People whose walking has weakened with age or illness can often still stand and balance, but they tire after a few hundred metres. They need a powered hip exoskeleton: a battery-driven walking aid worn round the pelvis that pushes each thigh forward and back in step. It carries no body weight. A clinic or hire shop fits one device to many people, so it must adjust by hand. The wearer walks outdoors in rain, sits in ordinary chairs and sometimes bumps into furniture. If the power fails, the legs must still swing freely. Parts that touch the body must come off for washing. Customers already own 25.2 V chargers with a 5.5 x 2.1 mm plug.

| Need | Target or limit |
|---|---|
| Volume | 600 a year |
| Works cost | 1,500 euros at most |
| Assistance at each hip | 12 N m for a quarter of each stride; 18 N m peak |
| Leg speed followed | 700 deg/s |
| Hip swing from upright | 90 deg forward, 25 deg back |
| Leg free to move outward | 60 deg |
| Width setting between the hips | 50 mm range, without tools |
| Waist girth | 800 to 1,100 mm |
| Overall width, widest setting | 580 mm at most |
| Depth behind the wearer's back | 100 mm at most |
| Mass with battery | 3.5 kg at most |
| Supply | 21.6 V nominal, 350 W peak |
| Running time | 2 h of walking |
| Protection | IP54 |
| Knock on the outside of the hip | 1,000 N on a 20 mm patch, drive undamaged |

---

**What a push on the thigh does to the frame**

I start with the load path. A thigh pad 293 mm below the hip axis turns 12 N m into 41 N, and 18 N m into 61 N. The wearer's pelvis has to return that force. I put a lumbar housing on a padded belt and run an arm round each side to a drive at the hip. The arm meets the housing 116 mm above the hip axis, so the push has a longer lever there. With the thigh hanging down that is 41 N x 0.409 m = 17 N m, reversing in every stride. With the thigh raised about 55 deg, the slide's full 208 mm from the hip axis adds to the lever, and the peak is 61 N x 0.501 m = 31 N m if the belt takes no share. That torque, not the one at the hip, sizes the frame.

Rigid frames in several sizes would be simplest, but a hire shop would have to stock them all. I make each arm a tube that slides 30 mm in a cross beam. A round tube is the obvious choice. My clamp presses with about 1,370 N, and at a friction of 0.1 on two faces a 20 mm round tube would hold 2 x 0.1 x 1,370 x 10 mm = 2.7 N m. It would slip at once. A flat oval of 20 x 12 mm carries the torque by its shape, and the clamp only has to remove play.

The tube is 6061-T6. With a 2 mm wall its mean line would enclose about 170 mm², and 31 N m would give 31,000 / (2 x 170 x 2) = 46 MPa in the plain wall. The hard places are under the clamp and at the end of the stop slot, where I estimate about 100 MPa alternating for that wall, against a fatigue strength near 97. That leaves no reserve, and 31 N m might bring the slot's end to yield locally. So I make the wall 3 mm. Its mean line encloses about 145 mm², and the plain wall sees 31,000 / (2 x 145 x 3) = 36 MPa. In that proportion the hard places come to 100 x 36 / 46 = 78 MPa alternating, and to 78 x 31 / 17 = 142 MPa at 31 N m, where 6061-T6 yields at 276. The slot's edges also bend, which the thicker wall relieves less. The pair of tubes gains 67 g. The bore is still 6 mm deep, and the lead's larger plug, 5.2 mm high, takes 5.5 mm of it in the bend. The first bend stretches the tube's outer flat by 6 / 84 = 7%, and 6061-T6 may break from about 8%, so the tube is bent in the softer T4 temper and then aged to T6. The first article needs a fatigue run at the widest setting and a proof load of 31 N m.

The beam holding both tubes has a shaped bore 194 mm long, which no cutter reaches sensibly. One extrusion die gives the bore, the foot and the screw fin together. At each end a 7075 jaw pivots on a lower screw, and a cam lever draws in its top. I expect 550 N from the cam, so the tube gets 550 x 38.5 / 15.5 = 1,370 N. The cam passes its centre and stays shut.

**A drive that the leg can swing**

The power-off requirement decides the gearing. Direct drive would be freest, but my motor gives 2 N m at peak and its active parts weigh 212 g. Nine times that is 1.9 kg a hip, and the pair alone breaks the mass limit. A 50:1 reducer allows a small motor, but even a rotor with a fifth of this one's inertia would feel five times heavier at the leg. I choose one planetary stage of 9.75:1. The rotor then adds about 0.008 kg m² to the leg, which the wearer should hardly notice. There is no brake.

Rated torque asks 12 / 9.75 = 1.23 N m of a motor rated 1.3 in walking pulses. Peak asks 1.85 of 2. A quarter-stride pulse of 12 N m is 6 N m RMS, and at 0.25 N m per root watt the winding loses (6 / 9.75 / 0.25)² = 6 W, a little more with gear losses. With iron and driver it is about 8.2 W, and at an estimated 0.43 W/K the drum, cap and tube get 8.2 / 0.43 = 19 K warmer than the air, which has to be measured.

The gears sit inside the stator's bore. Beside the motor they would add some 16 mm a side and spend half of my spare width. Sun and planets are case-hardened 16MnCr5, and the ring is 42CrMo4. The pad lies 96 mm inboard of the output bearing, so the leg tilts it with 61 N x 0.096 m = 5.9 N m. A crossed-roller bearing of 30 x 41 x 5 mm is made to take this in one row; its maker's rating has still to be compared. Its thin rings slide into their seats and are clamped by their faces, so that no press fit adds to the preload.

I mill the drum from plate. A casting would need the same bearing seats, threads and bores machined afterwards, and 1,200 drums a year don't repay its tool. To hold the works cost, one drum serves both sides: it has a seat for the stop lug on either side of its neck and uses one of them.

The knock falls on the hip cap. A flat plate 2.8 mm thick on a 45 mm radius would see about 183 MPa at 1,000 N, where 6061-T6 yields at 276, and sink about 0.7 mm. My cap is that thick only in the middle and thins to little more than 1 mm in its domed edge, so the sum is only a guide. I use driver sockets only 2 mm high, which leaves 2.5 mm above them.

**Following the leg without pinning it**

Below each drum a fore-and-aft hinge lets the leg move sideways. At peak it carries 61 N x 0.235 m = 14.3 N m of bending and 61 N x 0.095 m = 5.8 N m of twist across bushes 25 mm apart, together about 620 N each, on a hardened 6 mm pin. A 9 x 1.2 mm tube then runs down and across the front of the thigh. Bending and twist at its socket come to about 245 MPa at peak and 163 at rated torque. Aluminium would fatigue, so it is 42CrMo4, bent soft and then hardened. The socket's edge and the pin's hole raise the stress, so the rod needs its own fatigue run. The moulded PA6-GF30 thigh shell swivels on its end.

**Battery, leads and belt**

The charger fixes six lithium cells in series: 6 x 3.6 V x 3 Ah = 65 Wh. Behind the lumbar housing, a 30 mm pack would take the depth from about 85 to 115 mm, over the limit. I hang it in a holster on the left hip, inside the width of the drum. The wearer carries 0.46 kg on one side for that.

Each waist lead runs inside its tube, with a slack loop for the slide. No wire crosses the hip axis, because the motor and the encoder's read head stay in the drum. One button on the housing cuts both drives.

Each side of the belt moves with its hip and hooks on to a back band. Lumbar, side and thigh pads sit on hook-and-loop tape. Lumbar shells, brackets and battery cases are moulded in simple tools, and the fabric and most of the foam are cut flat.

**Building and servicing it**

The gear train is built on the bench, lowered into the drum and screwed to the output link. The rotor goes on last, then driver and cap. The tubes slide into the beam in the open front shell, the leads are plugged in, and the rear shell closes the housing. Levers, brackets, belt and legs follow. The cap unscrews for access to the driver. The battery pack is bonded and is replaced whole.

**Checking against the brief**

- Torque: not shown yet. The motor's ratings give 12.7 N m and 19.5 peak at the hip before losses in gears, bearings and seals, so the drive's output must be measured. The life of gears and frame, and the frame's strength at 31 N m with the thigh raised, are to be tested.
- Speed: to be tested. At 700 deg/s, 1,140 rpm at the motor, 12 N m needs about 171 W before gear, iron and driver losses, and 173 W is available to a hip. There is no reserve, and gear losses alone should end full torque a little below that speed; 18 N m is available only more slowly. Either a hip's 8 A limit must rise, or the buyer must say what torque is needed there; that question is still open.
- Swing: met, 100 deg forward and 30 back, with bumpers 5 deg beyond.
- Outward movement: met, 90 deg. Inward the hinge allows 25 deg, but only while the other leg is lifted out of the way.
- Width setting: met, 60 mm in all. The inner covers never come closer than 362 mm, so narrow hips leave a gap. The tube must be slid by a grip near the housing, as it can cock if pulled at the drum.
- Girth: met, 710 to 1,230 mm.
- Overall width: met, 520 mm at the widest.
- Depth: met, about 85 mm.
- Ordinary chairs: to be tried. Swing, width and depth keep their limits, but armrests must clear 460 to 520 mm across the drums.
- Mass: met. I budget 2.72 kg; adding up the pieces gives about 3.11.
- Supply: 21.6 V is met, and the charge socket takes the customers' 5.5 x 2.1 mm plug. The peak is to be tested: 2 x 8 A x 21.6 V = 346 W, but coinciding peaks of 16 A pass a 15 A fuse and connectors. In quarter-stride pulses that is 16 x √0.25 = 8 A RMS, and a fuse bears 7% over its rating for far longer than a pulse. A run of full peaks must still show that the fuse holds and the connectors stay cool.
- Running time: to be tested; 65 Wh allows 32 W on average. Motors and drivers lose about 2 x 8.2 = 16 W of it. The power of the push has to be worked out against the rest, and the pack enlarged if it falls short.
- IP54: to be tested. The tube's first bend has a radius of 84 mm and starts just outside the end panel, so the wiping lip meets a straight tube at every setting. At 95 mm the bend would start inside the panel at the narrowest setting, and one flat would stand about 0.1 mm off the lip.
- Knock: to be tested, both for the cap, whose wall thins toward its edge, and for how the inner cover and the output bearing pass the blow on to the hip. The stress in the cap's true shape, with the patch near that edge too, must be worked out first.
- Power-off swing: to be tested.
- Washing: met for the lumbar, side and thigh pads and the cuffs; missed for the belt's wings, whose pads are bonded on, as the belt comes off only by screws. The belt's inner side needs linings that carry these pads and peel off hook-and-loop tape. Their cut round the hip flaps, and the room over the heads of the flap screws, have still to be worked out.
- Cost: not costed. The parts must be priced for 600 a year against the 1,500 euros before release. One extrusion die, simple moulds, common drive parts on both sides and bought bearings and motors serve it.

The model that follows doesn't have the belt's linings yet, and they hold up its release. So do the fatigue runs of the waist tube and the thigh rod, since a wearer could fall if either broke.

design.py (build123d, millimetres) builds the pieces and their assembly, and ends with product, the parts list, where each made piece names the folder of its shop programs. Its other words: bodies: what moves as one, the first standing still; joins: how the copies of a body hold; joints: a tree, each at 0 in the pose drawn; stops: copies that meet at the end of a range; couples: gears, screws, belts and cables; cables: drawn only; order: each copy with the way it comes from, and how far; show: about six seconds of the product at work; stands: false if it is held, hung or bolted down; yearly: how many are made in a year; spec: the ratings, loads, sizes and flows of such a product; drives: what moves each axis; tools: tool points with their payload. Part 1 of 4:

FILE: design.py
"""Powered hip exoskeleton: a lumbar housing on a padded belt, two sliding waist tubes, a planetary drive at each hip, and hinged rods to the thigh cuffs."""

import math
from functools import cache

from build123d import *


ADD, CUT, KEEP = Mode.ADD, Mode.SUBTRACT, Mode.INTERSECT
SIDES = {"right": 1, "left": -1}


def sin(a):
    return math.sin(math.radians(a))


def cos(a):
    return math.cos(math.radians(a))


def tan(a):
    return math.tan(math.radians(a))


def polar(r, a):
    return r * cos(a), r * sin(a)


# ---- Axes. The wearer faces +y.
HIP_Z, HIP_X = 346, 194  # hip axis; inboard face of each drum
TUBE_SLOPE, TUBE_REACH = 34, 208  # the plane of the waist tubes, and the way along it from hip axis to slide
SLIDE = 30  # travel of each width slide
FLEXION, EXTENSION, OVERRUN = 100, 30, 5  # the controller's range, and how far the bumpers lie outside it
SWING, ABDUCTION = 3.5, 3
HINGE_R, HINGE_W, HINGE_IN, HINGE_OUT = 58, 2, 25, 90  # abduction hinge: from the hip axis, outboard of the drum's face, swing in and out
THIGH_X, PAD_Y, PAD_Z, PAD_TILT, PAD_STOP = 101.5, 70, 53, 12, 29  # pad swivel

# ---- Lumbar housing, about the middle of its parting
LUMBAR_Y, LUMBAR_Z, LEAN, WALL = -177, 446, 8, 2
CROWN_R, BACK_R, BELLY_R, CROWN_AT, BACK_ARC = 28, 115, 33, (1.5, 28), (67, 102)  # three tangent arcs from top to bottom
FACE_AT = (23, 41)  # a point of the flat face that lies on the belt
END_ROWS = [(99, 0), (103, 3), (105, 7)]  # x and inset of the rounded ends
WINDOW_INSET, FACE_SHARE = 8, 0.55
SHIELD = [(-62, 70), (-62, 46, 20), (-20, -33, 30), (20, -33, 30), (62, 46, 20), (62, 70)]
RELIEF = [(-53, 40, 2), (-18, -29, 28), (18, -29, 28), (53, 40, 2)]  # the wall follows the shield inside
TONGUE = [(-51, 44, 2), (-15, -15, 24), (15, -15, 24), (51, 44, 2)]
SHIELD_RISE, TONGUE_RISE, BADGE_ANGLE, BADGE, BADGE_T = 1.2, 2.1, 77.5, (20, 17), 1.5
SCOOP_X, SCOOP_Z, SCOOP_R, SCOOP_DEEP = 68, -11, 39, 5.5
LEVER_X, GROOVE_W, GROOVE_DEEP, POCKET_Z, WELL_WALL = 84, 20.6, 4, (25, 53), 1.7
CASE_SCREWS = [(x * s, z) for x, z in ((78, -43), (60, 43), (20, 43)) for s in (1, -1)]
PORT_AT, PORT_THREAD = (-4, -32), 8  # power button on the right, charge socket on the left
INLET_AT, INLET_HOLE, INLET_FLANGE = (-48, -22), 12.4, (16, 1.2)  # the battery lead enters through the face, beside the beam's foot; its plug passes the bare hole
INLET_NECK, TIE = (6, 5, 11), (4.8, 1.2, 8, 6)  # the grommet's neck: across, from and to; the cable tie on it: width, thickness and head
VENT_AT, VENT, VENT_PATCH = (-52, -52), 4, (10, 0.3)  # a membrane lets air and the beeper's sound out
END_SEAM, SEAM = ((94, 19), (104, 10.5)), (0.8, 0.5)  # from each lever's groove down to the end: its two ends, width and depth
GASKET_T, GASKET_GAP, WIPE, WIPER = 1, 0.7, 0.2, (16.8, 21.2, 1.5)  # foam between the shells' rims, squeeze of the end panels, foam ring round each cam washer
MAIN_BOARD, MAIN_AT, MAIN_HOLES = (132, 34), (3.6, -30), (124, 26)
PCB = 1.6

# ---- Waist tube, cross beam and clamps. The beam's frame lies on the slide's axis and leans with the housing's face.
TUBE_W, TUBE_H, TUBE_R, TUBE_WALL = 12, 20, 4.5, 3  # the wall keeps the section's shape where the clamp takes the hip's torque
TUBE_BENDS, TUBE_START, TUBE_FOOT, TUBE_PIN = ((84, 50), (150, 40)), 14, 47, 62  # the first bend starts outside the end panel, whose lip so wipes a straight tube at every setting
SLIDE_Y, SLIDE_Z = -TUBE_REACH * cos(TUBE_SLOPE), HIP_Z + TUBE_REACH * sin(TUBE_SLOPE)
BEAM_HALF, BEAM_WALL, BEAM_BACK, BEAM_PLAY = 97, 2, 3, 0.5  # the play lies behind and under the tube
FACE_Y = (LUMBAR_Y + FACE_AT[0] - SLIDE_Y) * cos(LEAN) - (LUMBAR_Z + FACE_AT[1] - SLIDE_Z) * sin(LEAN)
FOOT_T, FOOT_Z, FOOT_W, FOOT_ROW, SHELL_BOLT, BELT_BOLT, POST_ROW, POST_W = 6, -23.5, 10, -18.5, 12, 32, 18, 11
EAR_Y, EAR_X, EAR_Z, BOLT_Z, BEAM_FRONT, BEAM_CHIN = (-0.5, 7.5), 62, (12.5, 28), 23, 10.4, (8, -2)
RAMP_X, RAMP_ANGLE, RAMP_R, EAR_FLANK = 74, 30, 6, 50  # each jaw's window runs out into the closed section in a ramp, and the ears' flanks reach past its root
THIN_TOP, THIN_BACK = ((12, BELT_BOLT - POST_W / 2), (BELT_BOLT + POST_W / 2, 56)), (15, 42)  # from and to, where the beam is milled down to its plain wall
JAW_W, JAW_PLAY, JAW_Y, JAW_HUMP, JAW_Z, JAW_SCREW_Z = 18, 0.4, (-8, -1.5), -14, (-20, 29.5), -15.5
STOP_X, STOP_SLOT, LOCK_WASHER = 48, 5.5, (3.1, 5.6, 1)  # a screw in the beam stands in a slot of the tube; the slot is wide, so that its end is a mild notch when it comes under the jaw
WIRE_WINDOW, GROMMET = (18, 8), (1.25, 1)  # the waist leads leave the beam by a window that their plugs pass; its grommet's wall and lips
LANES, LANE_SLIT = [(1.8, 1.4, -4.4), (1.8, -1.4, -4.4), (1.4, 0, 4.2)], 1  # size and place in the tube of the minus, plus and CAN leads, and the slits that they are pushed in by
WASHER_D, WASHER_T, CAM_R, CAM_THROW, CAM_PAST = 18, 4, 7.6, 1, 10
WASHER_BORE, WASHER_GLAND = 4.1, (5.6, 1.4)  # an O-ring in each cam washer shuts the way along the screw
PIVOT_Y = JAW_Y[0] - WASHER_T - CAM_R - CAM_THROW * cos(CAM_PAST)
BARREL_D, BARREL_SEAT, LEVER_W, LEVER_FORK, FORK_END, LEVER_OPEN = 9, 2.7, 16, 7.4, -11, 103
LEVER_PLAN = [(LEVER_W / 2, 10), (LEVER_W / 2, -8), (7.2, -17), (9.4, -34), (8.6, -47)]  # half widths from the head to the tail
LEVER_TAIL, LEVER_SLOT = -55, (-34, 4, 14)

# ---- Hip drum. z runs outboard from its inboard face, x along its neck.
DRUM_R, DRUM_W, DRUM_BORE_R, FLOOR = 46, 31, 44, 2.2
NECK_Z, NECK_WALL, NECK_END, NECK_ROOT, NECK_R, NECK_PLAY, NECK_BLEND = 11, 2, 79, 50, 6, 0.3, 3
LIP_R, LIP_T, HUB_R, HUB_TOP, STATOR_Z = 19.3, 0.8, 24, 20.8, 5.6
OUTPUT_BEARING, ROTOR_BEARING, PILOT_BEARING = (30, 41, 5), (8, 16, 5), (3, 7, 3)  # crossed rollers for the leg's tilting load, a 688 and a 683
SEAT_TOP, NIP, RETAINER_T = LIP_T + OUTPUT_BEARING[2], 0.2, 1  # both clamps of the output bearing stand open by the nip, so that they close on its rings alone
OUTPUT_SEAT, OUTPUT_JOURNAL = OUTPUT_BEARING[1] + 0.01, OUTPUT_BEARING[0] - 0.01  # H7 and g5: the thin rings slide in and are clamped by their faces, so the bearing keeps its own preload
NUT_THREAD, CAP_THREAD, FINE_PITCH, RUN_OUT = 46, 89, 0.5, 1.1  # of the ring nut and the cap
NUT_BORE, NUT_H, NUT_SLOTS, NUT_SLOT = 43.2, 3.8, 4, (3, 1)  # the planets pass through it; the slots take its key
BEARING_FIT, PIN_FIT, DOWEL_FIT = 0.008, 0.03, 0.02  # interference of the small bearings, the stop pin and the other pins
SLIP, RING_PLAY = 0.02, 0.03  # the rotor's journals, the planet pins and the ring gear slide in and are bonded
STATOR_SEAT_R = HUB_R - 0.05  # leaves a glue line
BOARD_Z, BOARD_R, BOARD_HOLE_R, BOSS_R, BOSS_D = 27.2, 42.1, 39.7, 41.5, 7.8
STOP_ANGLE = (FLEXION - EXTENSION) / 2 - (90 - TUBE_SLOPE)  # the stop pin lies opposite the middle of the leg's swing
BOSS_ANGLES = (STOP_ANGLE, -STOP_ANGLE, 135, -135)
STOP_R, STOP_PIN, STOP_DEEP = 41, (4, 12), 7.4
TRACK_R, TRACK_W, TRACK_DEEP, LUG, LUG_SUNK, BUMPER = 38, 13, 4.2, (12.6, 8, 5.5), 1, (12.6, 5, 4.2)  # a flat lug on the stop pin meets 50 mm2 of each bumper
MOUTH_R, RELIEF_R, SEAL_R, SEAL_Z = CAP_THREAD / 2 - 0.54 * FINE_PITCH, 44.6, (44.1, 44.9), 29.8  # the drum's mouth before it is threaded, the thread's relief, and the O-ring's room
HEAD_AT, HEAD_ANGLE, HEAD = 28.6, 90, (6, 12)  # read head of the output encoder
WIRE_WAY, LEAD_ANGLES, RISER_R = (13, 10), (0, HEAD_ANGLE, 180), 41.2  # the waist lead, the sensor leads and the phases climb the drum's wall
GUARD_R, GUARD_Z, CHANNEL, CHANNEL_WALL = (34.3, 37.4), (4, 4.9), (37.6, 43, 15.6), 1.3  # a ring under the rotor's rim carries their channels: from, to and width
CAP_H, CAP_FLAT_R, CAP_DISH, CAP_GROOVE = 5, 29, (19, 0.2), (28.5, 0.3)  # the dish and the groove: radius and depth
CAP_WALL, CAP_SKIRT = 3, (43.1, 3.4)  # its wall in the middle, where a blow bends it most; its skirt's inner radius and length
CAP_TAPER, CAP_TAPER_R = 2.7, (6, 33)  # inside, the wall thins toward the dome: angle, from and to

# ---- Planetary stage, 9.75 to 1
MODULE, SUN, PLANET, RING, SUN_SHIFT, BACKLASH = 0.4, 12, 46, 105, 0.5, 0.03
RATIO, ORBIT, PLANET_ANGLES, POST_ANGLES = 1 + RING / SUN, MODULE * (RING - PLANET) / 2, (60, 180, 300), (0, 120, 240)
RING_Z, RING_D, RING_W, SUN_TIP = SEAT_TOP + RETAINER_T, 45.5, 11, 5.9
RING_LUGS, RING_LUG, RING_LUG_R, NUT_Z = 4, (4, 2), (22.2, 23.85), RING_Z + RING_W  # lugs in slots of the hub take the ring's torque: width and height, from and to
LUG_PLAY, LUG_FLOOR = 0.05, NUT_Z - RING_LUG[1] - NIP
CARRIER_Z, CARRIER_D, DECK_Z, POST_TOP, POST_IN_R, PLANET_ROOM = 1.9, 36, 7.1, 16, 10, 10.1
PLANET_Z, PLANET_W, PLANET_LEAD, NEEDLES, PLANET_PIN, PIN_Z = 7.3, 8.5, 0.4, (8, 8), (4, 16), 3.4  # each planet runs on a drawn cup, HK 0408
COVER_D, COVER_LIP, COVER_SCREW_R, COVER_GRIP, COVER_HOLES = 36, 0.7, 14.5, 3, (6, 14, range(30, 360, 60))  # the holes let grease in
COVER_TOP = POST_TOP + COVER_LIP + ROTOR_BEARING[2]
FLANGE_R, FLANGE_SCREWS, FLANGE_DOWELS, DOWEL_DEEP = 11.5, range(30, 360, 60), (120, 240), 4
PILOT_Z, CLIP_ROOM_D, SPIGOT_TOP = 3.4, 15, CARRIER_Z - NIP
SUN_Z, SUN_TEETH_Z, SUN_SHANK, SPLINE_BORE, SUN_TOP = 1.9, (7.2, POST_TOP + COVER_LIP), 5.4, 4.3, 22.3

# ---- Frameless outer-rotor motor, 36 teeth and 42 poles
STATOR_R, STACK, TEETH, POLES, AIR_GAP, MAGNET_T, ROTOR_R = 34, 14, 36, 42, 0.4, 1.5, 37
YOKE, TOOTH, COIL_END = 1.6, 2.4, 1.7
IRON_R = STATOR_R + AIR_GAP + MAGNET_T
END_RING_R, ROTOR_LIP = 34.3, (32.5, 0.8)  # the rotor slides on last over the hub's rim, which keeps its magnets off the stator
ROTOR_Z, DISC_Z, DISC_T, DISC_HOLES, SENSE_Z, SENSE_MAGNET = STATOR_Z - 0.2, 22.2, 2.2, (22, 18, 6), 22.7, (6, 2.5)

# ---- Output link, in the drum's frame with x along the leg
LINK_Z, LINK_SHOULDER_R, LINK_RECESS, LINK_SEAT = (-6, -0.5), 16.8, (30, -4), (15.5, -3.2)
LINK_POCKETS, COVER_BOSS, SUN_ROOM = (30, 86), 7, (8, 0.5)  # angles of the pockets beside the leg's spoke; the inner cover's boss; room for the sun's end
FELT, FELT_SUNK = (43, 49, 1.5), 0.7  # seals the output bearing against the drum's face
CLEVIS_W, CLEVIS_GAP, CLEVIS_R, FLARE_AT = 31, 19.2, 7, 44
SKIRT_R, SKIRT_ANGLE, SKIRT_RAMP = (46.5, 47.8), 50, ((29, -0.5), (49, 9))
SCALE_R, SCALE_T = (26.5, 30.5), 1.5  # magnetic ring of the output encoder
DOME_R, DOME_FLAT_R, DOME_H, DOME_WALL, PIP, PIP_PITCH = 43, 25, 6.6, 1.6, (2, 0.4), 4.5
HINGE_PIN, HINGE_GROOVE, BUSH = (6, 30), (5, 3.1), (8, 12, 1, 7)  # steel-backed flanged bush: outside, flange, flange thickness, length

# ---- Leg
SLEEVE_T, SLEEVE_W, KNUCKLE_R, HEEL_X, SLEEVE_END, SOCKET_TOP, SLEEVE_PIN_Z = 12, 13, 6.8, -7.5, -50, -18, -25
KNUCKLE_W, KNUCKLE_END, LAND = 17, -8, 7  # the knuckle fills the clevis, as the hip's torque pries at its ends
CLEVIS_FLOOR = HINGE_R - LAND
ROD_D, ROD_WALL, ROD_DROP, ROD_KNEE_X, ROD_BEND_R = 9, 1.2, 165, 190, 58  # a hardened steel tube
SHELL_R, SHELL_WALL, SHELL_DROP, SHELL_ARC, SHELL_H, SHELL_CORNER = 85, 1.8, 5, 47, 78, 25
SPINE, SPINE_TOP, RIVET_ARC, RIVET_Y = (34, 73), 8, 41, 18
BRIDGE_BAR, BRIDGE_FOOT = 3, (5.5, 9, 1.5)  # each strap is looped round a riveted bridge inside the shell
SWIVEL_PIN, KEEPER, KEEPER_WALLS = (4, 12), (4.4, 10.45), (1.5, 2.5)  # the rod's cross pin swings in a keeper

# ---- Belt bracket on the drum's neck
CLAMP_X, CLAMP_HALF, CLAMP_T, CLAMP_GAP, CLAMP_SCREW_Y = (56, 82), 21, 11, 0.2, 16.2
ARM_LEAN, ARM_UNDER, ARM_WALL, GATE_LAND = 20, -7, 2.4, 0.6 - CLAMP_HALF  # the arm climbs as it runs inboard, and leaves its mould that way
ARM_ROWS = [(0, 56, 82, 0, 3, 3), (-8, 55.3, 85, 1.5, 3.5, 3.6), (-18, 54.4, 93, 5, 4.2, 7.5), (-30, 53.4, 107, 11, 5, 17), (-42, 52.6, 118, 16, 5.6, 26), (-58, 51.8, 127, 20, 6.2, 32)]  # z, x from and to, slope of the rear side, two radii
PLATE, PLATE_T = [(58, -12), (57, 9), (43, 11, 7), (43, 34, 12), (88, 32.5, 40), (137, 10, 6), (137, -12)], 3  # seen along the arm

# ---- Battery and holster. z runs outboard from the holster's back plate, y up.
PACK_Y, PACK_Z, PACK, PACK_WALL, PACK_PARTING, PACK_BEVEL = -28, 498.3, (88, 112, 30), 1.8, 8.5, 9
CELL, CELL_COUNT, CELL_PITCH, CELL_RIB_X = (18.4, 65), 6, 17.75, 20  # six 18650 cells
CELL_PAPER, CRADLE, PACK_LIP = 0.25, 19.2, 0.8  # a cradle takes the largest cell, 18.6, in its paper sleeve; the lid is bonded on a lip
KEY_X, KEY_H, KEY_PLAY = 38, 9, 0.15  # only the pack's foot has notched corners, which take two ribs of the holster
CONTACT, CONTACT_WING, PACK_SEAT, SEAT_X = (20, 6.5), 2.5, 1.8, 22  # blade connector and its shoulders; the pack stands on two ribs of the holster's floor, clear of the plug
END_WALL, END_WALL_Y, END_SLIT, END_GUSSETS = (34.2, 1.35, 92), (6.5, 0.5), 2, (-43, -9, 26)  # a wall of the base and one of the lid at each end of the cells: place, root and length
END_PAD, TAB = (90, 10, 2), (8, 7, 0.3)  # foam between the cells and these walls; the terminal tabs' width, legs and thickness
PACK_FOOT_R = 8
HOLSTER_WALL, HOLSTER_PLAY, HOLSTER_RIM, HOLSTER_CHEEK, BACK_T = 2.2, 0.4, 1, 14, 2
LUGS = [(s * 50, y) for s in (1, -1) for y in (34, -26)]
BACK_SCREWS, STANDOFF, DOCK_WASHER, WIRE_SLOT = [(-7, -34), (-7, -12)], (4.2, 6), (3.2, 9, 0.8), (6, -20)  # self-clinching standoffs, and the way of the lead
CATCH_Y, CATCH_D = -25, 26

# ---- Belt and cuffs. Each soft piece is a flat pattern: s along it, z across. "ahead" and "behind" are its runs from s = 0,
# a straight length or (radius, angle inward); "top" and "bottom" are its edges as (s, z, corner radius); "holes" are (s, z, diameter).
CLOTH, WEB, BAND_T, BELT_X, BELT_TOP, BELT_LOW, SIDE_Y, FLAP_FLARE = 3, 1.5, 1.5, 159.5, 490, 452, -16, 17
BELT_ROW = FOOT_ROW - ((BELT_TOP - SLIDE_Z) + FACE_Y * sin(LEAN)) / cos(LEAN)  # the beam's lower screws, on the back band
BAND_RISE = BELT_ROW - FOOT_ROW
TAPE_T, PAD_TAPE, PAD_TAPE_ARC = 1.5, (40, 20), 22  # the lumbar, side and thigh pads sit on hook-and-loop tape, to come off for washing
# Each side of the belt goes with its hip. Its band is hooked on the back band behind the lumbar pad, and is set there as far as the width slide, or 20 further in
BAND_TAPE, BAND_TAPE_Z, BAND_END, BACK_HALF = (62, 50, 0.7), -16, 41, 104
SIDE_AT, SIDE_OFF = 60, BAND_T + 2 * BAND_TAPE[2]  # where a side band's pattern starts, on the back band


def both_ways(rows):
    return [(-r[0], *r[1:]) for r in rows[::-1]] + rows


def pattern(t, ahead, top, bottom, behind=None, holes=()):
    return dict(t=t, ahead=ahead, behind=behind or ahead, top=top, bottom=bottom, holes=list(holes))


def handed(p):
    """The same pattern, cut and formed for the other side."""
    back = lambda rows: [(-r[0], *r[1:]) for r in rows[::-1]]
    return pattern(p["t"], p["behind"], back(p["top"]), back(p["bottom"]), p["ahead"], back(p["holes"]))


def strip(t, ahead, half, low, high, r):
    """A pattern 2 x half long with round corners."""
    return pattern(t, ahead, both_ways([(half - 1, high, r), (half, high - r - 1)]), both_ways([(half - 1, low, r), (half, low + r + 1)]))


BAND_FLAT, WING_FLAT, WING_R, WING_ARC, WING_BACK_R = 18, 24, 88, 80, 103
BAND_R = BELT_X - BAND_T / 2 - SIDE_AT - BAND_FLAT


def on_band(y, z):
    """Where a point of the belt's left side lies in the side band's pattern."""
    forward = (y - SLIDE_Y) * cos(LEAN) - (z - SLIDE_Z) * sin(LEAN) - FACE_Y - BAND_T / 2 - SIDE_OFF
    return -(BAND_FLAT + BAND_R * math.pi / 2 + forward - BAND_R), (y - SLIDE_Y) * sin(LEAN) + (z - SLIDE_Z) * cos(LEAN) + BAND_RISE


HOLSTER_HOLES = [(PACK_Y - x, PACK_Z + y, 4.5) for x, y in BACK_SCREWS] + [(PACK_Y - WIRE_SLOT[0], PACK_Z + WIRE_SLOT[1], 16)]
BAND_TOP, BAND_TIP = 17.5, BAND_END - SIDE_AT
BACK_BAND = pattern(BAND_T, [BACK_HALF + 2], both_ways([(BACK_HALF - 1, BAND_TOP, 4), (BACK_HALF, BAND_TOP - 5)]), both_ways([(88, -111, 50), (BACK_HALF, -95.5)]),
                    holes=both_ways([(SHELL_BOLT, BELT_ROW, 9), (BELT_BOLT, BELT_ROW, 9), (BELT_BOLT, POST_ROW + BAND_RISE, 9)]) + [(INLET_AT[0], INLET_AT[1] + BAND_RISE, INLET_FLANGE[0] + 2)])
SIDE_BAND = pattern(BAND_T, [BAND_FLAT, (BAND_R, 90), 120], [(BAND_TIP, BAND_TOP), (60, BAND_TOP, 400), (171, 32.5, 10), (255, -4)],
                    [(BAND_TIP, -42), (22, -42, 8), (36, -103, 5), (117, -24, 30), (255, -8)], [30])
SIDE_BAND_LEFT = handed(SIDE_BAND) | {"holes": [(*on_band(y, z), d) for y, z, d in HOLSTER_HOLES]}
BINDING_W, BINDING_OUT = 4, (BAND_T + 1) / 2
BAND_BINDING = pattern(1, [BACK_HALF], both_ways([(BACK_HALF - 5, BAND_TOP)]), both_ways([(BACK_HALF - 5, BAND_TOP - BINDING_W)]))
SIDE_BINDING = pattern(1, [BAND_FLAT, (BAND_R + BINDING_OUT, 80), 8], *([(BAND_TIP, BAND_TOP - down), (60.7, BAND_TOP - down, 400), (136, 27.5 - down)] for down in (0, BINDING_W)), [30])
LEAD_RUN, LEAD_SLEEVE = ((-100, -4), (-26, -28)), (9, 2.8, 1)  # the battery lead lies in a sleeve between the pads: its ends, its clear width and depth, its cloth
WING_AHEAD, WING_BEHIND, WING_BOTTOM = [WING_FLAT, (WING_R, WING_ARC), 12], [WING_FLAT, (WING_BACK_R, 24), 6], [(-71, 0), (155, 0, 7), (156, 9)]
WING_RIGHT = pattern(CLOTH, WING_AHEAD, [(-71, 50), (-32, 50, 10), (-18, 63, 15), (155, 63, 7), (156, 54)], WING_BOTTOM, WING_BEHIND)
WING_LEFT = handed(pattern(CLOTH, WING_AHEAD, [(-71, 93), (-70, 103, 8), (41, 103, 8), (44, 63, 16), (155, 63, 7), (156, 54)], WING_BOTTOM, WING_BEHIND,
                           [(y - SIDE_Y, z - BELT_LOW, d) for y, z, d in HOLSTER_HOLES]))
SIDE_PAD_T, SIDE_TAPES = 6, [(0, 85, 0), (-13, 34, 90)]
SIDE_PAD_IN = CLOTH / 2 + 2 * TAPE_T + SIDE_PAD_T / 2
SIDE_PAD = handed(pattern(SIDE_PAD_T, [WING_FLAT, (WING_R - SIDE_PAD_IN, 7), 6], [(-70, 91), (-69, 101, 8), (38, 101, 8), (39, 91)], [(-70, 22), (-69, 12, 8), (-20, 7, 40), (38, 7, 8), (39, 17)],
                          [WING_FLAT, (WING_BACK_R - SIDE_PAD_IN, 24), 8]))
WING_PAD_T, WING_PAD_AT = 4, 47
WING_PAD_IN = (CLOTH + WING_PAD_T) / 2
WING_PAD = strip(WING_PAD_T, [0.01, (WING_R - WING_PAD_IN, 32), 6], 50, 9, 62, 12)
POCKET_FLARE, POCKET_R = 10.5, WING_R + (CLOTH + WEB) / 2  # the right wing's outer skin stands off where the side band tucks under it
TAIL_R, SKIN_RISE = POCKET_R + WEB + 0.1, 22  # each skin climbs over the webbing and its tail. It is sewn on as far as the webbing is; its front lifts over the buckle
SKIN_R = TAIL_R + WEB
SKIN_KNEE = (POCKET_R - SKIN_R * cos(SKIN_RISE) - 2 * sin(SKIN_RISE)) / (1 - cos(SKIN_RISE))
POCKET_RUNS = [(SKIN_R - SKIN_KNEE) * sin(SKIN_RISE) - 2 * cos(SKIN_RISE), (SKIN_KNEE, SKIN_RISE), 2, (SKIN_R, WING_ARC - POCKET_FLARE - SKIN_RISE), 12]
WING_POCKET = pattern(WEB, POCKET_RUNS, [(-62, 54), (-34, 63, 15), (120, 63, 7), (121, 54)], [(-62, 52), (28, 1, 10), (120, 1, 7), (121, 10)], [70])
WING_SKIN = handed(pattern(WEB, POCKET_RUNS, [(0, 63), (120, 63, 7), (121, 54)], [(0, 1), (120, 1, 7), (121, 10)], [1]))
FLAP_POSTS, FLAP_POST, FLAP_ACCESS = [(-8.5, -60.5), (-19.5, -39), (-79, -16)], (5, 7, 9, 1.5), (-32, -56, 6)  # binding posts, and a hole for a driver to the bracket's upper screw
FLAP = pattern(CLOTH, [WING_FLAT, (WING_R - CLOTH, 20), 8], [(-96, -14), (-79, 6, 5), (58, 6)], [(-96, -19), (-18, -73, 10), (5, -60, 12), (22, -14, 40), (58, -1)],
               [WING_FLAT, (WING_BACK_R - CLOTH, 39), 8], [(s, z, FLAP_POST[0] + 0.2) for s, z in FLAP_POSTS] + [FLAP_ACCESS])
INLAY_IN = (CLOTH + WEB) / 2  # a plate sewn inside each flap lets it push as well as pull, and takes the posts' load off the cloth
INLAY_R = WING_BACK_R - CLOTH - INLAY_IN
FLAP_INLAY = pattern(WEB, [WING_FLAT], [(-90, -12), (-76, 4, 5), (20, 4, 4), (21, -2)], [(-90, -21), (-18, -71, 10), (3.5, -59, 10), (21, -12)], [WING_FLAT, (INLAY_R, 37), 8],
                     [(max(s, (s + WING_FLAT) * INLAY_R / (INLAY_R + INLAY_IN) - WING_FLAT), z, d) for s, z, d in FLAP["holes"]])
# The webbing lies on the wing's outside and is sewn on by its last 25 only, so the wings' tips slide past each other under the buckle. Each ladder lock takes in 110 and lets out 100;
# with the side bands, the girth sets from 710 to 1230
WEBBING_LAP, WEBBING_Z, WEBBING_KINK, WING_TIP, BUCKLE, BUCKLE_BAR = 55, 30, (20, 4), 9, (70, 55, 10), (4, 3)
WEBBING_BEND, WEBBING_TAIL = ((BUCKLE_BAR[1] + WEB) / 2, -180 - WEBBING_KINK[1]), (TAIL_R, -44)  # it turns out round the buckle's bar, and comes back on itself
WEBBING_RUN = (WEBBING_BEND[0] * (1 + cos(WEBBING_KINK[1])) - WEBBING_KINK[0] * (1 - cos(WEBBING_KINK[1])) - TAIL_R + POCKET_R) / sin(WEBBING_KINK[1])
WEBBING_BACK = WING_TIP + (WEBBING_KINK[0] + WEBBING_BEND[0]) * sin(WEBBING_KINK[1]) + WEBBING_RUN * cos(WEBBING_KINK[1])
WEBBING = pattern(WEB, [WING_TIP, WEBBING_KINK, WEBBING_RUN, WEBBING_BEND, WEBBING_BACK, WEBBING_TAIL, 8], [(-91, 25), (184, 25)], [(-91, -25), (184, -25)], [0.01, (POCKET_R, WEBBING_LAP), 6])
STIFFENER, STIFFENER_WINDOW, STIFFENER_Z = (78, 52, 2), (44, 22), (FOOT_ROW + POST_ROW) / 2 + BAND_RISE
LUMBAR_PAD, LUMBAR_TAPES = (140, -108, 2, 21), (STIFFENER_Z, -84)  # width, lower and upper edge on the back band, thickness
CUFF_T, CUFF_BACK, CUFF_FLAT, CUFF_R, LOOP_S, LOOP_Z, LOOP = 1.5, -68, 8, 70, 51, 68, (8, 52, 2)
CUFF_RUNS = [CUFF_FLAT, (CUFF_R, 90), 8, (30, 20), 6]
CUFF_TOP, CUFF_BOTTOM = [(40, 117, 300), (134, 110, 14), (140, 88)], [(30, 21, 150), (135, -1.95, 9), (140, 40)]
CUFF = pattern(CUFF_T, CUFF_RUNS, both_ways(CUFF_TOP), both_ways(CUFF_BOTTOM))
BINDING_OFF = (CUFF_T + 1) / 2
BINDING_RUNS = [CUFF_FLAT, (CUFF_R + BINDING_OFF, 90), 8]
BINDING_TOP = pattern(1, BINDING_RUNS, both_ways([(41, 117, 300), (125, 111)]), both_ways([(41, 113, 300), (125, 107)]))
BINDING_LOW = pattern(1, BINDING_RUNS, both_ways([(31, 25, 150), (125, 4.7)]), both_ways([(31, 21, 150), (125, 0.7)]))
STRAP_R, STRAP_CURL = SHELL_R - SHELL_WALL - WEB / 2, 30
TAPE_Z, HOOK_TAPE, LOOP_TAPE = 68, (50, 30), (80, 40)  # hook-and-loop tapes open a cuff and set its girth
STRAP_IN = (CUFF_T + WEB) / 2 + 2 * TAPE_T
STRAP_FLAT = (CUFF_FLAT + CUFF_R - STRAP_IN - STRAP_R * sin(SHELL_ARC) - STRAP_CURL * (1 - sin(SHELL_ARC))) / cos(SHELL_ARC)
CUFF_STRAP = pattern(WEB, [STRAP_FLAT, (STRAP_CURL, 90 - SHELL_ARC), 10, (CUFF_R - STRAP_IN, 15), 4], [(-34, 12.5), (52, 12.5)], [(-34, -12.5), (52, -12.5)],
                     [0.01, (STRAP_R, SHELL_ARC - RIVET_ARC), ((BRIDGE_BAR + WEB) / 2, 183), 20])  # its end goes round the bridge and is sewn back on; the seam is drawn open
THIGH_PAD_T = 5
THIGH_PAD_IN = SHELL_WALL + 2 * TAPE_T + THIGH_PAD_T / 2
THIGH_PAD = strip(THIGH_PAD_T, [0.01, (SHELL_R - THIGH_PAD_IN, 31), 6], 46, -36, 44, 22)
CUFF_TAB, TAB_Z = (14, 29, 2), 57.5
STRAP_SPAN = BAND_T + BACK_T + PACK[2] + 0.2
PACK_STRAP = pattern(1, [STRAP_SPAN / 2 - 1.5, (1.5, 90), 52], [(-56, 15), (70, 15)], [(-56, -15), (70, -15)])


# ---------------------------------------------------------------- Shapes that many pieces share


def turned(points):
    """A solid of revolution about z from (radius, z) corners."""
    with BuildPart() as part:
        with BuildSketch(Plane.XZ):
            with BuildLine():
                Polyline(*points, close=True)
            make_face()
        revolve(axis=Axis.Z)
    return part.part


def peg(d, z0, z1, at=(0, 0), draft=0):
    """A round boss or hole along z: d across at z0, narrowing by its draft toward z1."""
    plane = Plane((*at, z0), z_dir=(0, 0, z1 - z0))
    return Solid.make_cone(d / 2, d / 2 - abs(z1 - z0) * tan(draft), abs(z1 - z0), plane) if draft else Solid.make_cylinder(d / 2, abs(z1 - z0), plane)


def bore(d, z0, z1, at=(0, 0), lead=0.3):
    """A hole along z with a lead-in chamfer at z0."""
    way = math.copysign(1, z1 - z0)
    return Pos(*at) * turned([(0, z0), (d / 2 + lead, z0), (d / 2, z0 + way * lead), (d / 2, z1), (0, z1)])


def tapped(d, pitch, top, depth, at):
    """A blind tapped hole down from top, with the drilled end below its thread."""
    return peg(d, top, top - depth, at) + peg(d - pitch, top, top - depth - 2 * pitch, at)


def pin_seat(d, z0, z1, at):
    """A blind reamed hole, with the drilled end beyond it."""
    return bore(d, z0, z1, at) + peg(round(d - 0.2, 1), z0, z1 + math.copysign(0.5, z1 - z0), at)


def outline(rows):
    """A face from corners (x, y) or (x, y, radius)."""
    with BuildSketch() as sketch:
        with BuildLine():
            Polyline(*[r[:2] for r in rows], close=True)
        make_face()
        for r in rows:
            if len(r) > 2:
                fillet(sketch.vertices().sort_by_distance(r[:2])[0], r[2])
    face = sketch.face()
    return face if face.normal_at().Z > 0 else -face


def slot(length, width, grow=0):
    with BuildSketch() as sketch:
        SlotOverall(length + 2 * grow, width + 2 * grow)
    return sketch.face()


def tray(w, h, r, rows, at=(0, 0)):
    """A block with round corners through rows (z, inset): drafted walls and bevels."""
    with BuildPart() as part:
        for z, inset in rows:
            with BuildSketch(Plane((*at, z))):
                RectangleRounded(w - 2 * inset, h - 2 * inset, max(r - inset, 0.3))
        loft(ruled=True)
    return part.part


def flank(teeth, shift, r, thinning):
    """Half the angle that an involute tooth of 20 degrees takes at radius r."""
    inv = lambda a: math.tan(a) - a
    base = MODULE * teeth / 2 * cos(20)
    return math.degrees((math.pi / 2 + 2 * shift * tan(20) - thinning / MODULE) / teeth + inv(math.radians(20)) - inv(math.acos(min(base / r, 1))))


def gear(teeth, shift, root, tip, thinning=BACKLASH):
    """A spur gear's outline, with a tooth on +x."""
    start, pitch = max(root, MODULE * teeth / 2 * cos(20)), 360 / teeth
    radii = (start, (start + tip) / 2, tip)
    with BuildSketch() as sketch:
        with BuildLine():
            for k in range(teeth):
                up, down = ([polar(r, k * pitch + way * flank(teeth, shift, r, thinning)) for r in radii] for way in (-1, 1))
                foot = flank(teeth, shift, start, thinning)
                ThreePointArc(*up)
                Line(up[2], down[2])
                ThreePointArc(*down[::-1])
                gap = [polar(root, k * pitch + foot), polar(root, (k + 1) * pitch - foot)]
                Polyline(*([down[0], *gap, polar(start, (k + 1) * pitch - foot)] if root < start else gap))
        make_face()
    return sketch.face()


def run_length(run):
    return run[0] * math.radians(abs(run[1])) if isinstance(run, tuple) else run


def along(p, s, inward=0):
    """The place on a formed pattern at s: x along it, y toward its inside, z across."""
    way, left, place = math.copysign(1, s), abs(s), Location()
    for run in [*p["ahead" if s >= 0 else "behind"], math.inf]:
        step = min(left, run_length(run))
        turn = math.degrees(step / run[0]) if isinstance(run, tuple) else 0
        side = math.copysign(1, run[1]) if turn else 0
        place *= Location((way * run[0] * sin(turn), side * run[0] * (1 - cos(turn)), 0), (0, 0, way * side * turn)) if turn else Pos(way * step, 0, 0)
        left -= step
    return place * Pos(0, inward, 0)


def corners(rows):
    """Each round corner of a pattern's edge: where it starts and ends, its centre and its radius (negative where it turns down)."""
    for a, b, c in zip(rows, rows[1:], rows[2:]):
        p, q = math.atan2(b[1] - a[1], b[0] - a[0]), math.atan2(c[1] - b[1], c[0] - b[0])
        r = math.copysign(b[2], q - p)
        leg = r * math.tan((q - p) / 2)
        start, end = (b[0] - leg * math.cos(p), b[1] - leg * math.sin(p)), (b[0] + leg * math.cos(q), b[1] + leg * math.sin(q))
        yield start, end, (start[0] - r * math.sin(p), start[1] + r * math.cos(p)), r


def height(rows, s):
    last = rows[0]
    for start, end, centre, r in [*corners(rows), (rows[-1], rows[-1], None, 0)]:
        if s <= start[0] + 1e-9:
            return last[1] + (start[1] - last[1]) * (s - last[0]) / (start[0] - last[0])
        if s <= end[0]:
            return centre[1] - math.copysign(math.sqrt(r * r - (s - centre[0]) ** 2), r)
        last = end


def joints_of(p):
    """The s of every place where a pattern's runs meet."""
    return sorted(way * sum(map(run_length, p[key][:k + 1])) for way, key in ((1, "ahead"), (-1, "behind")) for k in range(len(p[key]) - 1))


def wall_of(p, s0, s1, near, far):
    """The formed wall of a pattern from s0 to s1, uncut in height, between two distances inward of its middle."""
    stops = [s0, *(s for s in joints_of(p) if s0 < s < s1), s1]
    with BuildPart() as part:
        with BuildSketch(Plane.XY.offset(-200)):
            with BuildLine():
                for inward in (near, far):
                    for a, b in zip(stops, stops[1:]):
                        u, m, v = (along(p, s, inward).position for s in (a, (a + b) / 2, b))
                        Line(u, v) if ((u + v) / 2 - m).length < 1e-6 else ThreePointArc(u, m, v)
                for s in (s0, s1):
                    Line(along(p, s, near).position, along(p, s, far).position)
            make_face()
        extrude(amount=400, dir=(0, 0, 1))
    return part.part


def formed(p):
    """A soft piece as it is worn: its pattern laid along its runs."""
    s0, s1, half = p["top"][0][0], p["top"][-1][0], p["t"] / 2
    marks = sorted([s0, s1, *(s for s in joints_of(p) if s0 < s < s1), *(c[k][0] for key in ("top", "bottom") for c in corners(p[key]) for k in (0, 1))])
    marks = [s for s, before in zip(marks, [-math.inf, *marks]) if s - before > 1e-3]
    rails = [("bottom", -2 * half), ("top", -2 * half), ("top", 2 * half), ("bottom", 2 * half)]
    point = lambda s, key, inward: along(p, s, inward).position + Vector(0, 0, height(p[key], s))
    faces = [Face(Wire.make_polygon([point(s, *rail) for rail in rails])) for s in (s0, s1)]
    for a, b in zip(marks, marks[1:]):
        stations = [a + (b - a) * (1 - cos(22.5 * k)) / 2 for k in range(9)]
        run = [0]
        for u, v in zip(stations, stations[1:]):
            run.append(run[-1] + math.hypot(v - u, *(height(p[key], v) - height(p[key], u) for key in ("top", "bottom"))))
        curves = [Edge.make_spline([point(s, *rail) for s in stations], parameters=run) for rail in rails]
        faces += [Face.make_surface_from_curves(u, v) for u, v in zip(curves, curves[1:] + curves[:1])]
    with BuildPart() as part:
        add(wall_of(p, s0 - 1, s1 + 1, -half, half))
        add(Solid(Shell(faces)).fix(), mode=KEEP)
        for s, z, d in p["holes"]:
            add(along(p, s) * Pos(0, 0, z) * Rot(90, 0, 0) * peg(d, -2 * half - 1, 2 * half + 1), mode=CUT)
    return part.part


def band_of(p):
    """A strap of one width, which may double back on itself."""
    (s0, half), (s1, _) = p["top"]
    with BuildPart() as part:
        add(wall_of(p, s0, s1, -p["t"] / 2, p["t"] / 2))
        add(block(-200, 200, -200, 200, -half, half), mode=KEEP)
    return part.part


# ---------------------------------------------------------------- Frames of the axes

LUMBAR = Pos(0, LUMBAR_Y, LUMBAR_Z)
BEAM = Pos(0, SLIDE_Y, SLIDE_Z) * Rot(-LEAN, 0, 0)
BAND = BEAM * Pos(0, FACE_Y + BAND_T / 2, -BAND_RISE)
MAIN = LUMBAR * Pos(0, *MAIN_AT) * Rot(90, 0, 0)
HOLSTER = Plane((-BELT_X - BACK_T, PACK_Y, PACK_Z), x_dir=(0, -1, 0), z_dir=(-1, 0, 0)).location
BATTERY = HOLSTER * Pos(0, 0, 0.2)
UP_THE_TUBE = (0, -cos(TUBE_SLOPE), sin(TUBE_SLOPE))
REARWARD = Rot(90, 0, 0)  # a feature's z runs rearward, its y up


def drum(s):
    return Plane((s * HIP_X, 0, HIP_Z), x_dir=UP_THE_TUBE, z_dir=(s, 0, 0)).location


def link(s):
    return Plane((s * HIP_X, 0, HIP_Z), x_dir=(0, -sin(SWING), -cos(SWING)), z_dir=(s, 0, 0)).location


def tube(s):
    return Plane((0, 0, HIP_Z), x_dir=(s, 0, 0), z_dir=Vector(s, 0, 0).cross(Vector(UP_THE_TUBE))).location


def sleeve(s):
    return Pos((link(s) * Pos(HINGE_R, 0, HINGE_W)).position) * Rot(-SWING, 0, 0) * Rot(0, -s * ABDUCTION, 0)


def knuckle(s):
    """The sleeve's frame, turned so that its x is outboard."""
    return sleeve(s) * Rot(0, 0, 90 - s * 90)


def thigh(s):
    """On the swivel's axis: z forward, y down."""
    return Pos(s * THIGH_X, PAD_Y, PAD_Z) * Rot(-90 - PAD_TILT, 0, 0)


def cuff(s):
    return Pos(s * THIGH_X, CUFF_BACK, 0)


def pivot(s):
    return Pos((BEAM * Pos(s * LEVER_X, PIVOT_Y, BOLT_Z)).position)


def side_band(s):
    return BAND * Pos(s * SIDE_AT, SIDE_OFF, 0)


def wing(s):
    return Pos(s * (BELT_X - BAND_T - CLOTH / 2), SIDE_Y, BELT_LOW) * Rot(0, 0, s * 90)


def flap(s):
    return wing(s) * Pos(0, CLOTH / 2, 0) * Rot(-FLAP_FLARE, 0, 0) * Pos(0, CLOTH / 2, 0)


# ---------------------------------------------------------------- Lumbar housing

BACK_AT = (CROWN_AT[0] + (BACK_R - CROWN_R) * sin(BACK_ARC[0]), CROWN_AT[1] - (BACK_R - CROWN_R) * cos(BACK_ARC[0]))
BELLY_AT = (BACK_AT[0] - (BACK_R - BELLY_R) * sin(BACK_ARC[1]), BACK_AT[1] + (BACK_R - BELLY_R) * cos(BACK_ARC[1]))


def lumbar_section(x, inset, face_inset):
    """The housing's section across x: three arcs behind the parting, the flat face and two short arcs in front of it."""
    on = lambda centre, r, a, way=1: (way * (centre[0] - (r - inset) * sin(a)), centre[1] + (r - inset) * cos(a))
    top, bottom = math.degrees(math.asin(CROWN_AT[0] / (CROWN_R - inset))), 180 - math.degrees(math.asin(BELLY_AT[0] / (BELLY_R - inset)))
    arcs = [(CROWN_AT, CROWN_R, top, BACK_ARC[0], 1), (BACK_AT, BACK_R, *BACK_ARC, 1), (BELLY_AT, BELLY_R, BACK_ARC[1], bottom, 1)]
    face = FACE_AT[0] * cos(LEAN) - FACE_AT[1] * sin(LEAN) - face_inset
    meets = lambda centre, r: math.degrees(math.asin((face + centre[0] * cos(LEAN) + centre[1] * sin(LEAN)) / (r - inset)))
    arcs += [(BELLY_AT, BELLY_R, bottom, 180 + LEAN - meets(BELLY_AT, BELLY_R), -1), (CROWN_AT, CROWN_R, LEAN + meets(CROWN_AT, CROWN_R), top, -1)]
    with BuildLine(Plane.YZ.offset(x)) as line:
        for centre, r, a, b, way in arcs:
            ThreePointArc(*(on(centre, r, angle, way) for angle in (a, (a + b) / 2, b)))
        Line(on(BELLY_AT, BELLY_R, arcs[3][3], -1), on(CROWN_AT, CROWN_R, arcs[4][2], -1))
    return line.wire()


def lumbar_body(inset, half, face_inset=None):
    return Solid.extrude(Face(lumbar_section(-half, inset, inset if face_inset is None else face_inset)), (2 * half, 0, 0))


def rearward(face, z0, z1):
    """A prism along the shells' pull."""
    return REARWARD * Solid.extrude(Pos(0, 0, z0) * face, (0, 0, z1 - z0))


@cache
def lumbar_skin():
    rows = [(-x, inset) for x, inset in END_ROWS[::-1]] + END_ROWS
    return Solid.make_loft([lumbar_section(x, inset, inset * FACE_SHARE) for x, inset in rows], ruled=True)

def scoop(s, grow):
    """The finger's hollow under a lever's tail."""
    with BuildPart() as part:
        add(peg(2 * (SCOOP_R + grow), SCOOP_X - grow, 120))
        fillet(part.edges().sort_by(Axis.Z)[0], 8 + grow)
    return Pos(0, BACK_AT[0] - BACK_R + SCOOP_DEEP - SCOOP_R, SCOOP_Z) * Rot(0, s * 90, 0) * part.part


def lever_groove(s, grow):
    block = REARWARD * tray(GROOVE_W + 2 * grow, POCKET_Z[1] - SCOOP_Z + 2 * grow, 2 + grow, [(3, 0.6), (40, -0.4)], (s * LEVER_X, (POCKET_Z[1] + SCOOP_Z) / 2))
    return block - lumbar_body(GROOVE_DEEP + grow, 110)


@cache
def lumbar_room():
    """All that the two shells enclose, with the windows for the end panels."""
    end = END_ROWS[0][0]
    drafted = outline([(end, -34), (end + 0.4, 0), (end, 34), (-end, 34), (-end - 0.4, 0), (-end, -34)])
    room = (lumbar_body(WALL, end + 1) & Solid.extrude(Pos(0, 0, -70) * drafted, (0, 0, 140))) + lumbar_body(WINDOW_INSET, 106, WINDOW_INSET * FACE_SHARE)
    room += lumbar_body(WALL - SHIELD_RISE, 70) & rearward(outline(RELIEF), 5, 40)
    return room - [cutter(s, WALL) for s in (1, -1) for cutter in (scoop, lever_groove)] - [lever_well(s, WELL_WALL) for s in (1, -1)]


def on_ear(s, off):
    """On a clamp screw's axis, behind its jaw, with z pointing rearward."""
    return LUMBAR.inverse() * BEAM * Pos(s * LEVER_X, JAW_Y[0] - off, BOLT_Z) * REARWARD


def lever_well(s, grow=0):
    """The well for a lever's head. Its floor shuts the housing round the cam washer."""
    well = REARWARD * tray(GROOVE_W - 1.2 + 2 * grow, POCKET_Z[1] - POCKET_Z[0] - 2 + 2 * grow, 1.5 + grow, [(0, 0.4), (36, -0.1)], (s * LEVER_X, sum(POCKET_Z) / 2))
    return well.split(Plane(on_ear(s, WASHER_T - 0.5 - grow)))


def washer_holes():
    return [REARWARD * peg(WASHER_D + 0.4, 0, 8, (s * LEVER_X, on_ear(s, WASHER_T - 1.4).position.Z), -1) for s in (1, -1)]


def raised(rows, rise, bevel):
    """A panel that stands proud of the back, with a bevelled edge."""
    with BuildPart() as part:
        add(lumbar_body(-rise, 70) & rearward(outline(rows), 0, 40))
        crown = [face for face in part.faces().filter_by(GeomType.CYLINDER) if abs(face.axis_of_rotation.direction.X) > 0.99]
        chamfer([e for face in crown for e in face.edges() if e.center().Y < -1 and sum(e in other.edges() for other in crown) == 1], bevel - 0.2)
    return part.part


BADGE_AT = Pos(0, *BACK_AT) * Rot(BADGE_ANGLE, 0, 0) * Pos(0, 0, BACK_R + TONGUE_RISE - BADGE_T)


def make_badge():
    with BuildPart() as part:
        with BuildSketch():
            Ellipse(*BADGE)
        extrude(amount=BADGE_T)
    return part.part


def end_seam(s):
    with BuildSketch() as sketch:
        SlotArc(Edge.make_line(*((s * x, z) for x, z in END_SEAM)), SEAM[0])
    return rearward(sketch.face(), 10, 40) - Pos(0, SEAM[1], 0) * lumbar_skin()


@cache
def rear_skin():
    with BuildPart() as part:
        add(lumbar_skin())
        add([raised(SHIELD, SHIELD_RISE, SHIELD_RISE), raised(TONGUE, TONGUE_RISE, TONGUE_RISE - SHIELD_RISE)])
        add(BADGE_AT * Solid.make_loft([Wire(Edge.make_ellipse(BADGE[0] + 0.2 + z / 2, BADGE[1] + 0.2 + z / 2, Plane.XY.offset(z))) for z in (0, 3)]), mode=CUT)
        add([cutter(s, 0) for s in (1, -1) for cutter in (scoop, lever_groove)], mode=CUT)
        add([end_seam(1), end_seam(-1)], mode=CUT)
        split(bisect_by=Plane.XZ, keep=Keep.TOP)
    return part.part


def rear_pilots():
    return [REARWARD * peg(2.5, 0, 11.5, at, 0.6) for at in CASE_SCREWS]


def make_lumbar_rear_shell():
    with BuildPart() as part:
        add(rear_skin())
        add(lumbar_room(), mode=CUT)
        add([lever_well(1), lever_well(-1), *washer_holes()], mode=CUT)
        for at in CASE_SCREWS:  # bosses for the screws from the body side
            add((REARWARD * peg(5.8, 0, 36, at, -0.6)) & lumbar_body(WALL / 2, 110))
        add(rear_pilots(), mode=CUT)
    return part.part


@cache
def front_skin():
    with BuildPart() as part:
        add(lumbar_skin())
        add(lumbar_body(-SHIELD_RISE, SHIELD[-1][0], 0) & rearward(outline(SHIELD[:1] + [(-62, FACE_AT[1]), (62, FACE_AT[1])] + SHIELD[-1:]), -40, 0))
        split(bisect_by=Plane.XZ.offset(-GASKET_GAP), keep=Keep.BOTTOM)
    return part.part


def in_face(x, z, boss=0):
    """Where a line square to the face, at the beam's x and z, passes the middle of the shell's wall."""
    return x, (LUMBAR.inverse() * BEAM * Pos(0, FACE_Y + (boss - WALL) / 2, z)).position.Z


BELT_BOLTS = [(s * BELT_BOLT, z) for z in (FOOT_ROW, POST_ROW) for s in (1, -1)]
BEAM_BOLTS = [in_face(s * SHELL_BOLT, FOOT_ROW) for s in (1, -1)] + [in_face(*at, BAND_T) for at in BELT_BOLTS]
MAIN_SCREWS = [(s * MAIN_HOLES[0] / 2, t * MAIN_HOLES[1] / 2) for s in (1, -1) for t in (1, -1)]


def front_openings():
    """Screw wells and holes in the face that lies on the belt."""
    wells = [REARWARD * (peg(6.2, -2, -30, at, -0.6) + peg(3.3, 0, -2, at)) for at in CASE_SCREWS]
    return wells + [REARWARD * peg(d, -9, -30, at, -0.6) for at, d in [(at, 4.8) for at in BEAM_BOLTS] + [(in_face(*INLET_AT), INLET_HOLE), (in_face(*VENT_AT), VENT)]]


def front_pilots():
    return [REARWARD * peg(1.85, -MAIN_AT[0], -MAIN_AT[0] - 5.6, (x, y + MAIN_AT[1]), 0.6) for x, y in MAIN_SCREWS]


@cache
def make_lumbar_front_shell():
    with BuildPart() as part:
        add(front_skin())
        for at in BEAM_BOLTS[2:]:  # bosses through the belt's cloth, so that its screws clamp solid plastic
            add((REARWARD * peg(8.3, -9, -30, at, 0.6)) & lumbar_body(-BAND_T, 110))
        add(lumbar_room(), mode=CUT)
        for at in CASE_SCREWS:  # these bear on the rear shell's bosses, and so set the gaskets' squeeze
            add((REARWARD * peg(9.4, 0, -30, at, -0.6)) & lumbar_body(WALL / 2, 110))
        for x, y in MAIN_SCREWS:  # posts for the main board
            add((REARWARD * peg(4.6, -MAIN_AT[0], -30, (x, y + MAIN_AT[1]), -0.6)) & lumbar_body(WALL / 2, 110))
        add(front_openings() + front_pilots(), mode=CUT)
    return part.part


def gasket(side):
    """A strip of closed-cell foam on the front shell's upper or lower rim."""
    rims = make_lumbar_front_shell().faces().filter_by(Plane.XZ).filter_by_position(Axis.Y, GASKET_GAP - 0.01, GASKET_GAP + 0.01)
    with BuildPart() as part:
        extrude(REARWARD.inverse() * Pos(0, -GASKET_GAP, 0) * rims.sort_by(Axis.Z)[side], GASKET_T, dir=(0, 0, 1))
    return part.part


def make_upper_gasket():
    return gasket(-1)


def make_lower_gasket():
    return gasket(0)


def make_washer_wiper():
    return ring(*WIPER)


PANEL_X = (BEAM_HALF + 0.1, END_ROWS[0][0] - 0.1, END_ROWS[-1][0] - 2, END_ROWS[-1][0])  # flange from and to, face from and to


def panel_plug(x0, x1, inset):
    section = lambda x: lumbar_section(x, WINDOW_INSET + inset + (x - PANEL_X[1]) * tan(1), WINDOW_INSET * FACE_SHARE + inset + (x - PANEL_X[1]) * tan(1))
    return Solid.make_loft([section(x0), section(x1)], ruled=True)


def panel_room():
    """The hollow of an end panel, with the ways for the tube and for the button or socket."""
    way = Pos(0, SLIDE_Y - LUMBAR_Y, SLIDE_Z - LUMBAR_Z) * Rot(-TUBE_SLOPE, 0, 0) * Plane.YZ.location * tray(TUBE_W, TUBE_H, TUBE_R, [(PANEL_X[0], -0.8), (PANEL_X[3], WIPE)])
    return panel_plug(PANEL_X[0], PANEL_X[2], 1.7) + way + Plane.YZ.location * peg(PORT_THREAD + 0.2, PANEL_X[2], PANEL_X[3], PORT_AT)


@cache
def make_end_panel_right():
    """Firm rubber: the shells' lips squeeze its plug, and it wipes the tube. Its flange is trapped between the lips and the end of the beam."""
    with BuildPart() as part:
        add(Solid.extrude(Face(lumbar_section(PANEL_X[0], WINDOW_INSET - 2.5, WALL + 0.3)), (PANEL_X[1] - PANEL_X[0], 0, 0)))
        add(scoop(1, WALL + 0.3), mode=CUT)
        add(panel_plug(PANEL_X[1], PANEL_X[3], -WIPE - 0.1))
        add(panel_room(), mode=CUT)
    return part.part


def make_end_panel_left():
    with BuildPart() as part:
        add(mirror(make_end_panel_right(), Plane.YZ, mode=Mode.PRIVATE))
    return part.part


# ---------------------------------------------------------------- Width slides


ON_TUBE = Rot(0, 0, LEAN - TUBE_SLOPE)  # the tube's section in the beam's
FRONT_Y = FACE_Y - WALL
FIN_GAPS, FOOT_GAPS = (list(zip([-EAR_X, *(x + w / 2 for x in bolts)], [*(x - w / 2 for x in bolts), EAR_X]))
                       for w, bolts in ((POST_W, (-BELT_BOLT, BELT_BOLT)), (FOOT_W, (-BELT_BOLT, -SHELL_BOLT, SHELL_BOLT, BELT_BOLT))))


def beam_section():
    """The extrusion: a closed sleeve round the tubes, a fin above it and a foot below, both against the front shell."""
    w, h = TUBE_W + BEAM_PLAY, TUBE_H + BEAM_PLAY
    back, post_top = FRONT_Y - FOOT_T, POST_ROW + 5
    with BuildSketch() as sketch:
        with Locations(ON_TUBE * Pos(-BEAM_PLAY / 2 - (BEAM_BACK - BEAM_WALL) / 2, -BEAM_PLAY / 2)):
            RectangleRounded(w + BEAM_WALL + BEAM_BACK, h + 2 * BEAM_WALL, TUBE_R + BEAM_WALL)
        add(outline([(EAR_Y[0], 0), (EAR_Y[0], EAR_Z[1], 1), (EAR_Y[1], EAR_Z[1], 1), (FRONT_Y, post_top, 1), (FRONT_Y, FOOT_Z, 1), (back, FOOT_Z, 1), (back, -12, 4), (0, -9)]))
        fillet(sketch.vertices().sort_by_distance((0, -9))[0], 1.5)  # the groove between sleeve and foot
        with Locations(ON_TUBE * Pos(-BEAM_PLAY / 2, -BEAM_PLAY / 2)):
            RectangleRounded(w, h, TUBE_R, mode=CUT)
    return sketch.face()


def beam_trims():
    """What is milled off the extrusion, seen from behind: the fin but for two ears and two posts, and the foot but for two ears and four tabs."""
    mouth = lambda x: x + math.copysign((36 - EAR_Z[0]) * tan(EAR_FLANK), x) if abs(x) == EAR_X else x
    return [outline([(mouth(x0), up * 36), (x0, up * EAR_Z[0], 4.5), (x1, up * EAR_Z[0], 4.5), (mouth(x1), up * 36)]) for up, gaps in ((1, FIN_GAPS), (-1, FOOT_GAPS)) for x0, x1 in gaps]


def beam_reliefs():
    """The windows for the jaws and the backs of the posts, as (face seen from behind, y of the floor)."""
    windows = [(Pos(s * LEVER_X, 0) * Face.make_rect(JAW_W + JAW_PLAY, 48), EAR_Y[0]) for s in (1, -1)]
    return windows + [(Pos(0, EAR_Z[0] + 12) * Face.make_rect(100, 24), FRONT_Y - FOOT_T)]


def on_ramp(s, y):
    return s * (RAMP_X - (EAR_Y[0] - y) / tan(RAMP_ANGLE)), y


def beam_ramp(s):
    """The run-out of a jaw's window, seen from above."""
    return outline([on_ramp(s, JAW_HUMP), (*on_ramp(s, EAR_Y[0]), RAMP_R), (s * LEVER_X, EAR_Y[0]), (s * LEVER_X, JAW_HUMP)])


def beam_facings():
    """Its front is faced back between the clamps, deeper under the bore, and in front of the ears."""
    half = EAR_Z[0]
    waist = outline([(-EAR_X, -half, 4.5), (EAR_X, -half, 4.5), (EAR_X, half, 4.5), (-EAR_X, half, 4.5)])
    chins = [outline([(x0, -24), (x0, BEAM_CHIN[1], 4.5), (x1, BEAM_CHIN[1], 4.5), (x1, -24)]) for x0, x1 in FOOT_GAPS]
    return [(waist, BEAM_FRONT), *((chin, BEAM_CHIN[0]) for chin in chins), *((Pos(s * LEVER_X, half + 12) * Face.make_rect(58, 24), EAR_Y[1]) for s in (1, -1))]


def beam_thinnings():
    """Its top and back are thinned between the leads' window, the posts and the stop screws, as (face on the rear flat, depth)."""
    top, (near, far) = TUBE_H / 2 + BEAM_WALL, THIN_BACK
    tops = [outline([(s * x0, 26), (s * x0, top, 4.5), (s * x1, top, 4.5), (s * x1, 26)]) for x0, x1 in THIN_TOP for s in (1, -1)]
    backs = [Pos(s * (near + far) / 2, 0) * Face.make_rect(far - near, 26) for s in (1, -1)]
    return [(face, TUBE_W + 5) for face in tops] + [(face, BEAM_BACK - BEAM_WALL) for face in backs]


def on_back(x):
    """On the beam's rear flat, with z pointing out of it."""
    return Rot(LEAN - TUBE_SLOPE, 0, 0) * Pos(x, -TUBE_W / 2 - BEAM_PLAY - BEAM_BACK, 0) * REARWARD


BEAM_THREADS = BELT_BOLTS + [(s * x, z) for x, z in ((SHELL_BOLT, FOOT_ROW), (LEVER_X, BOLT_Z), (LEVER_X, JAW_SCREW_Z)) for s in (1, -1)]
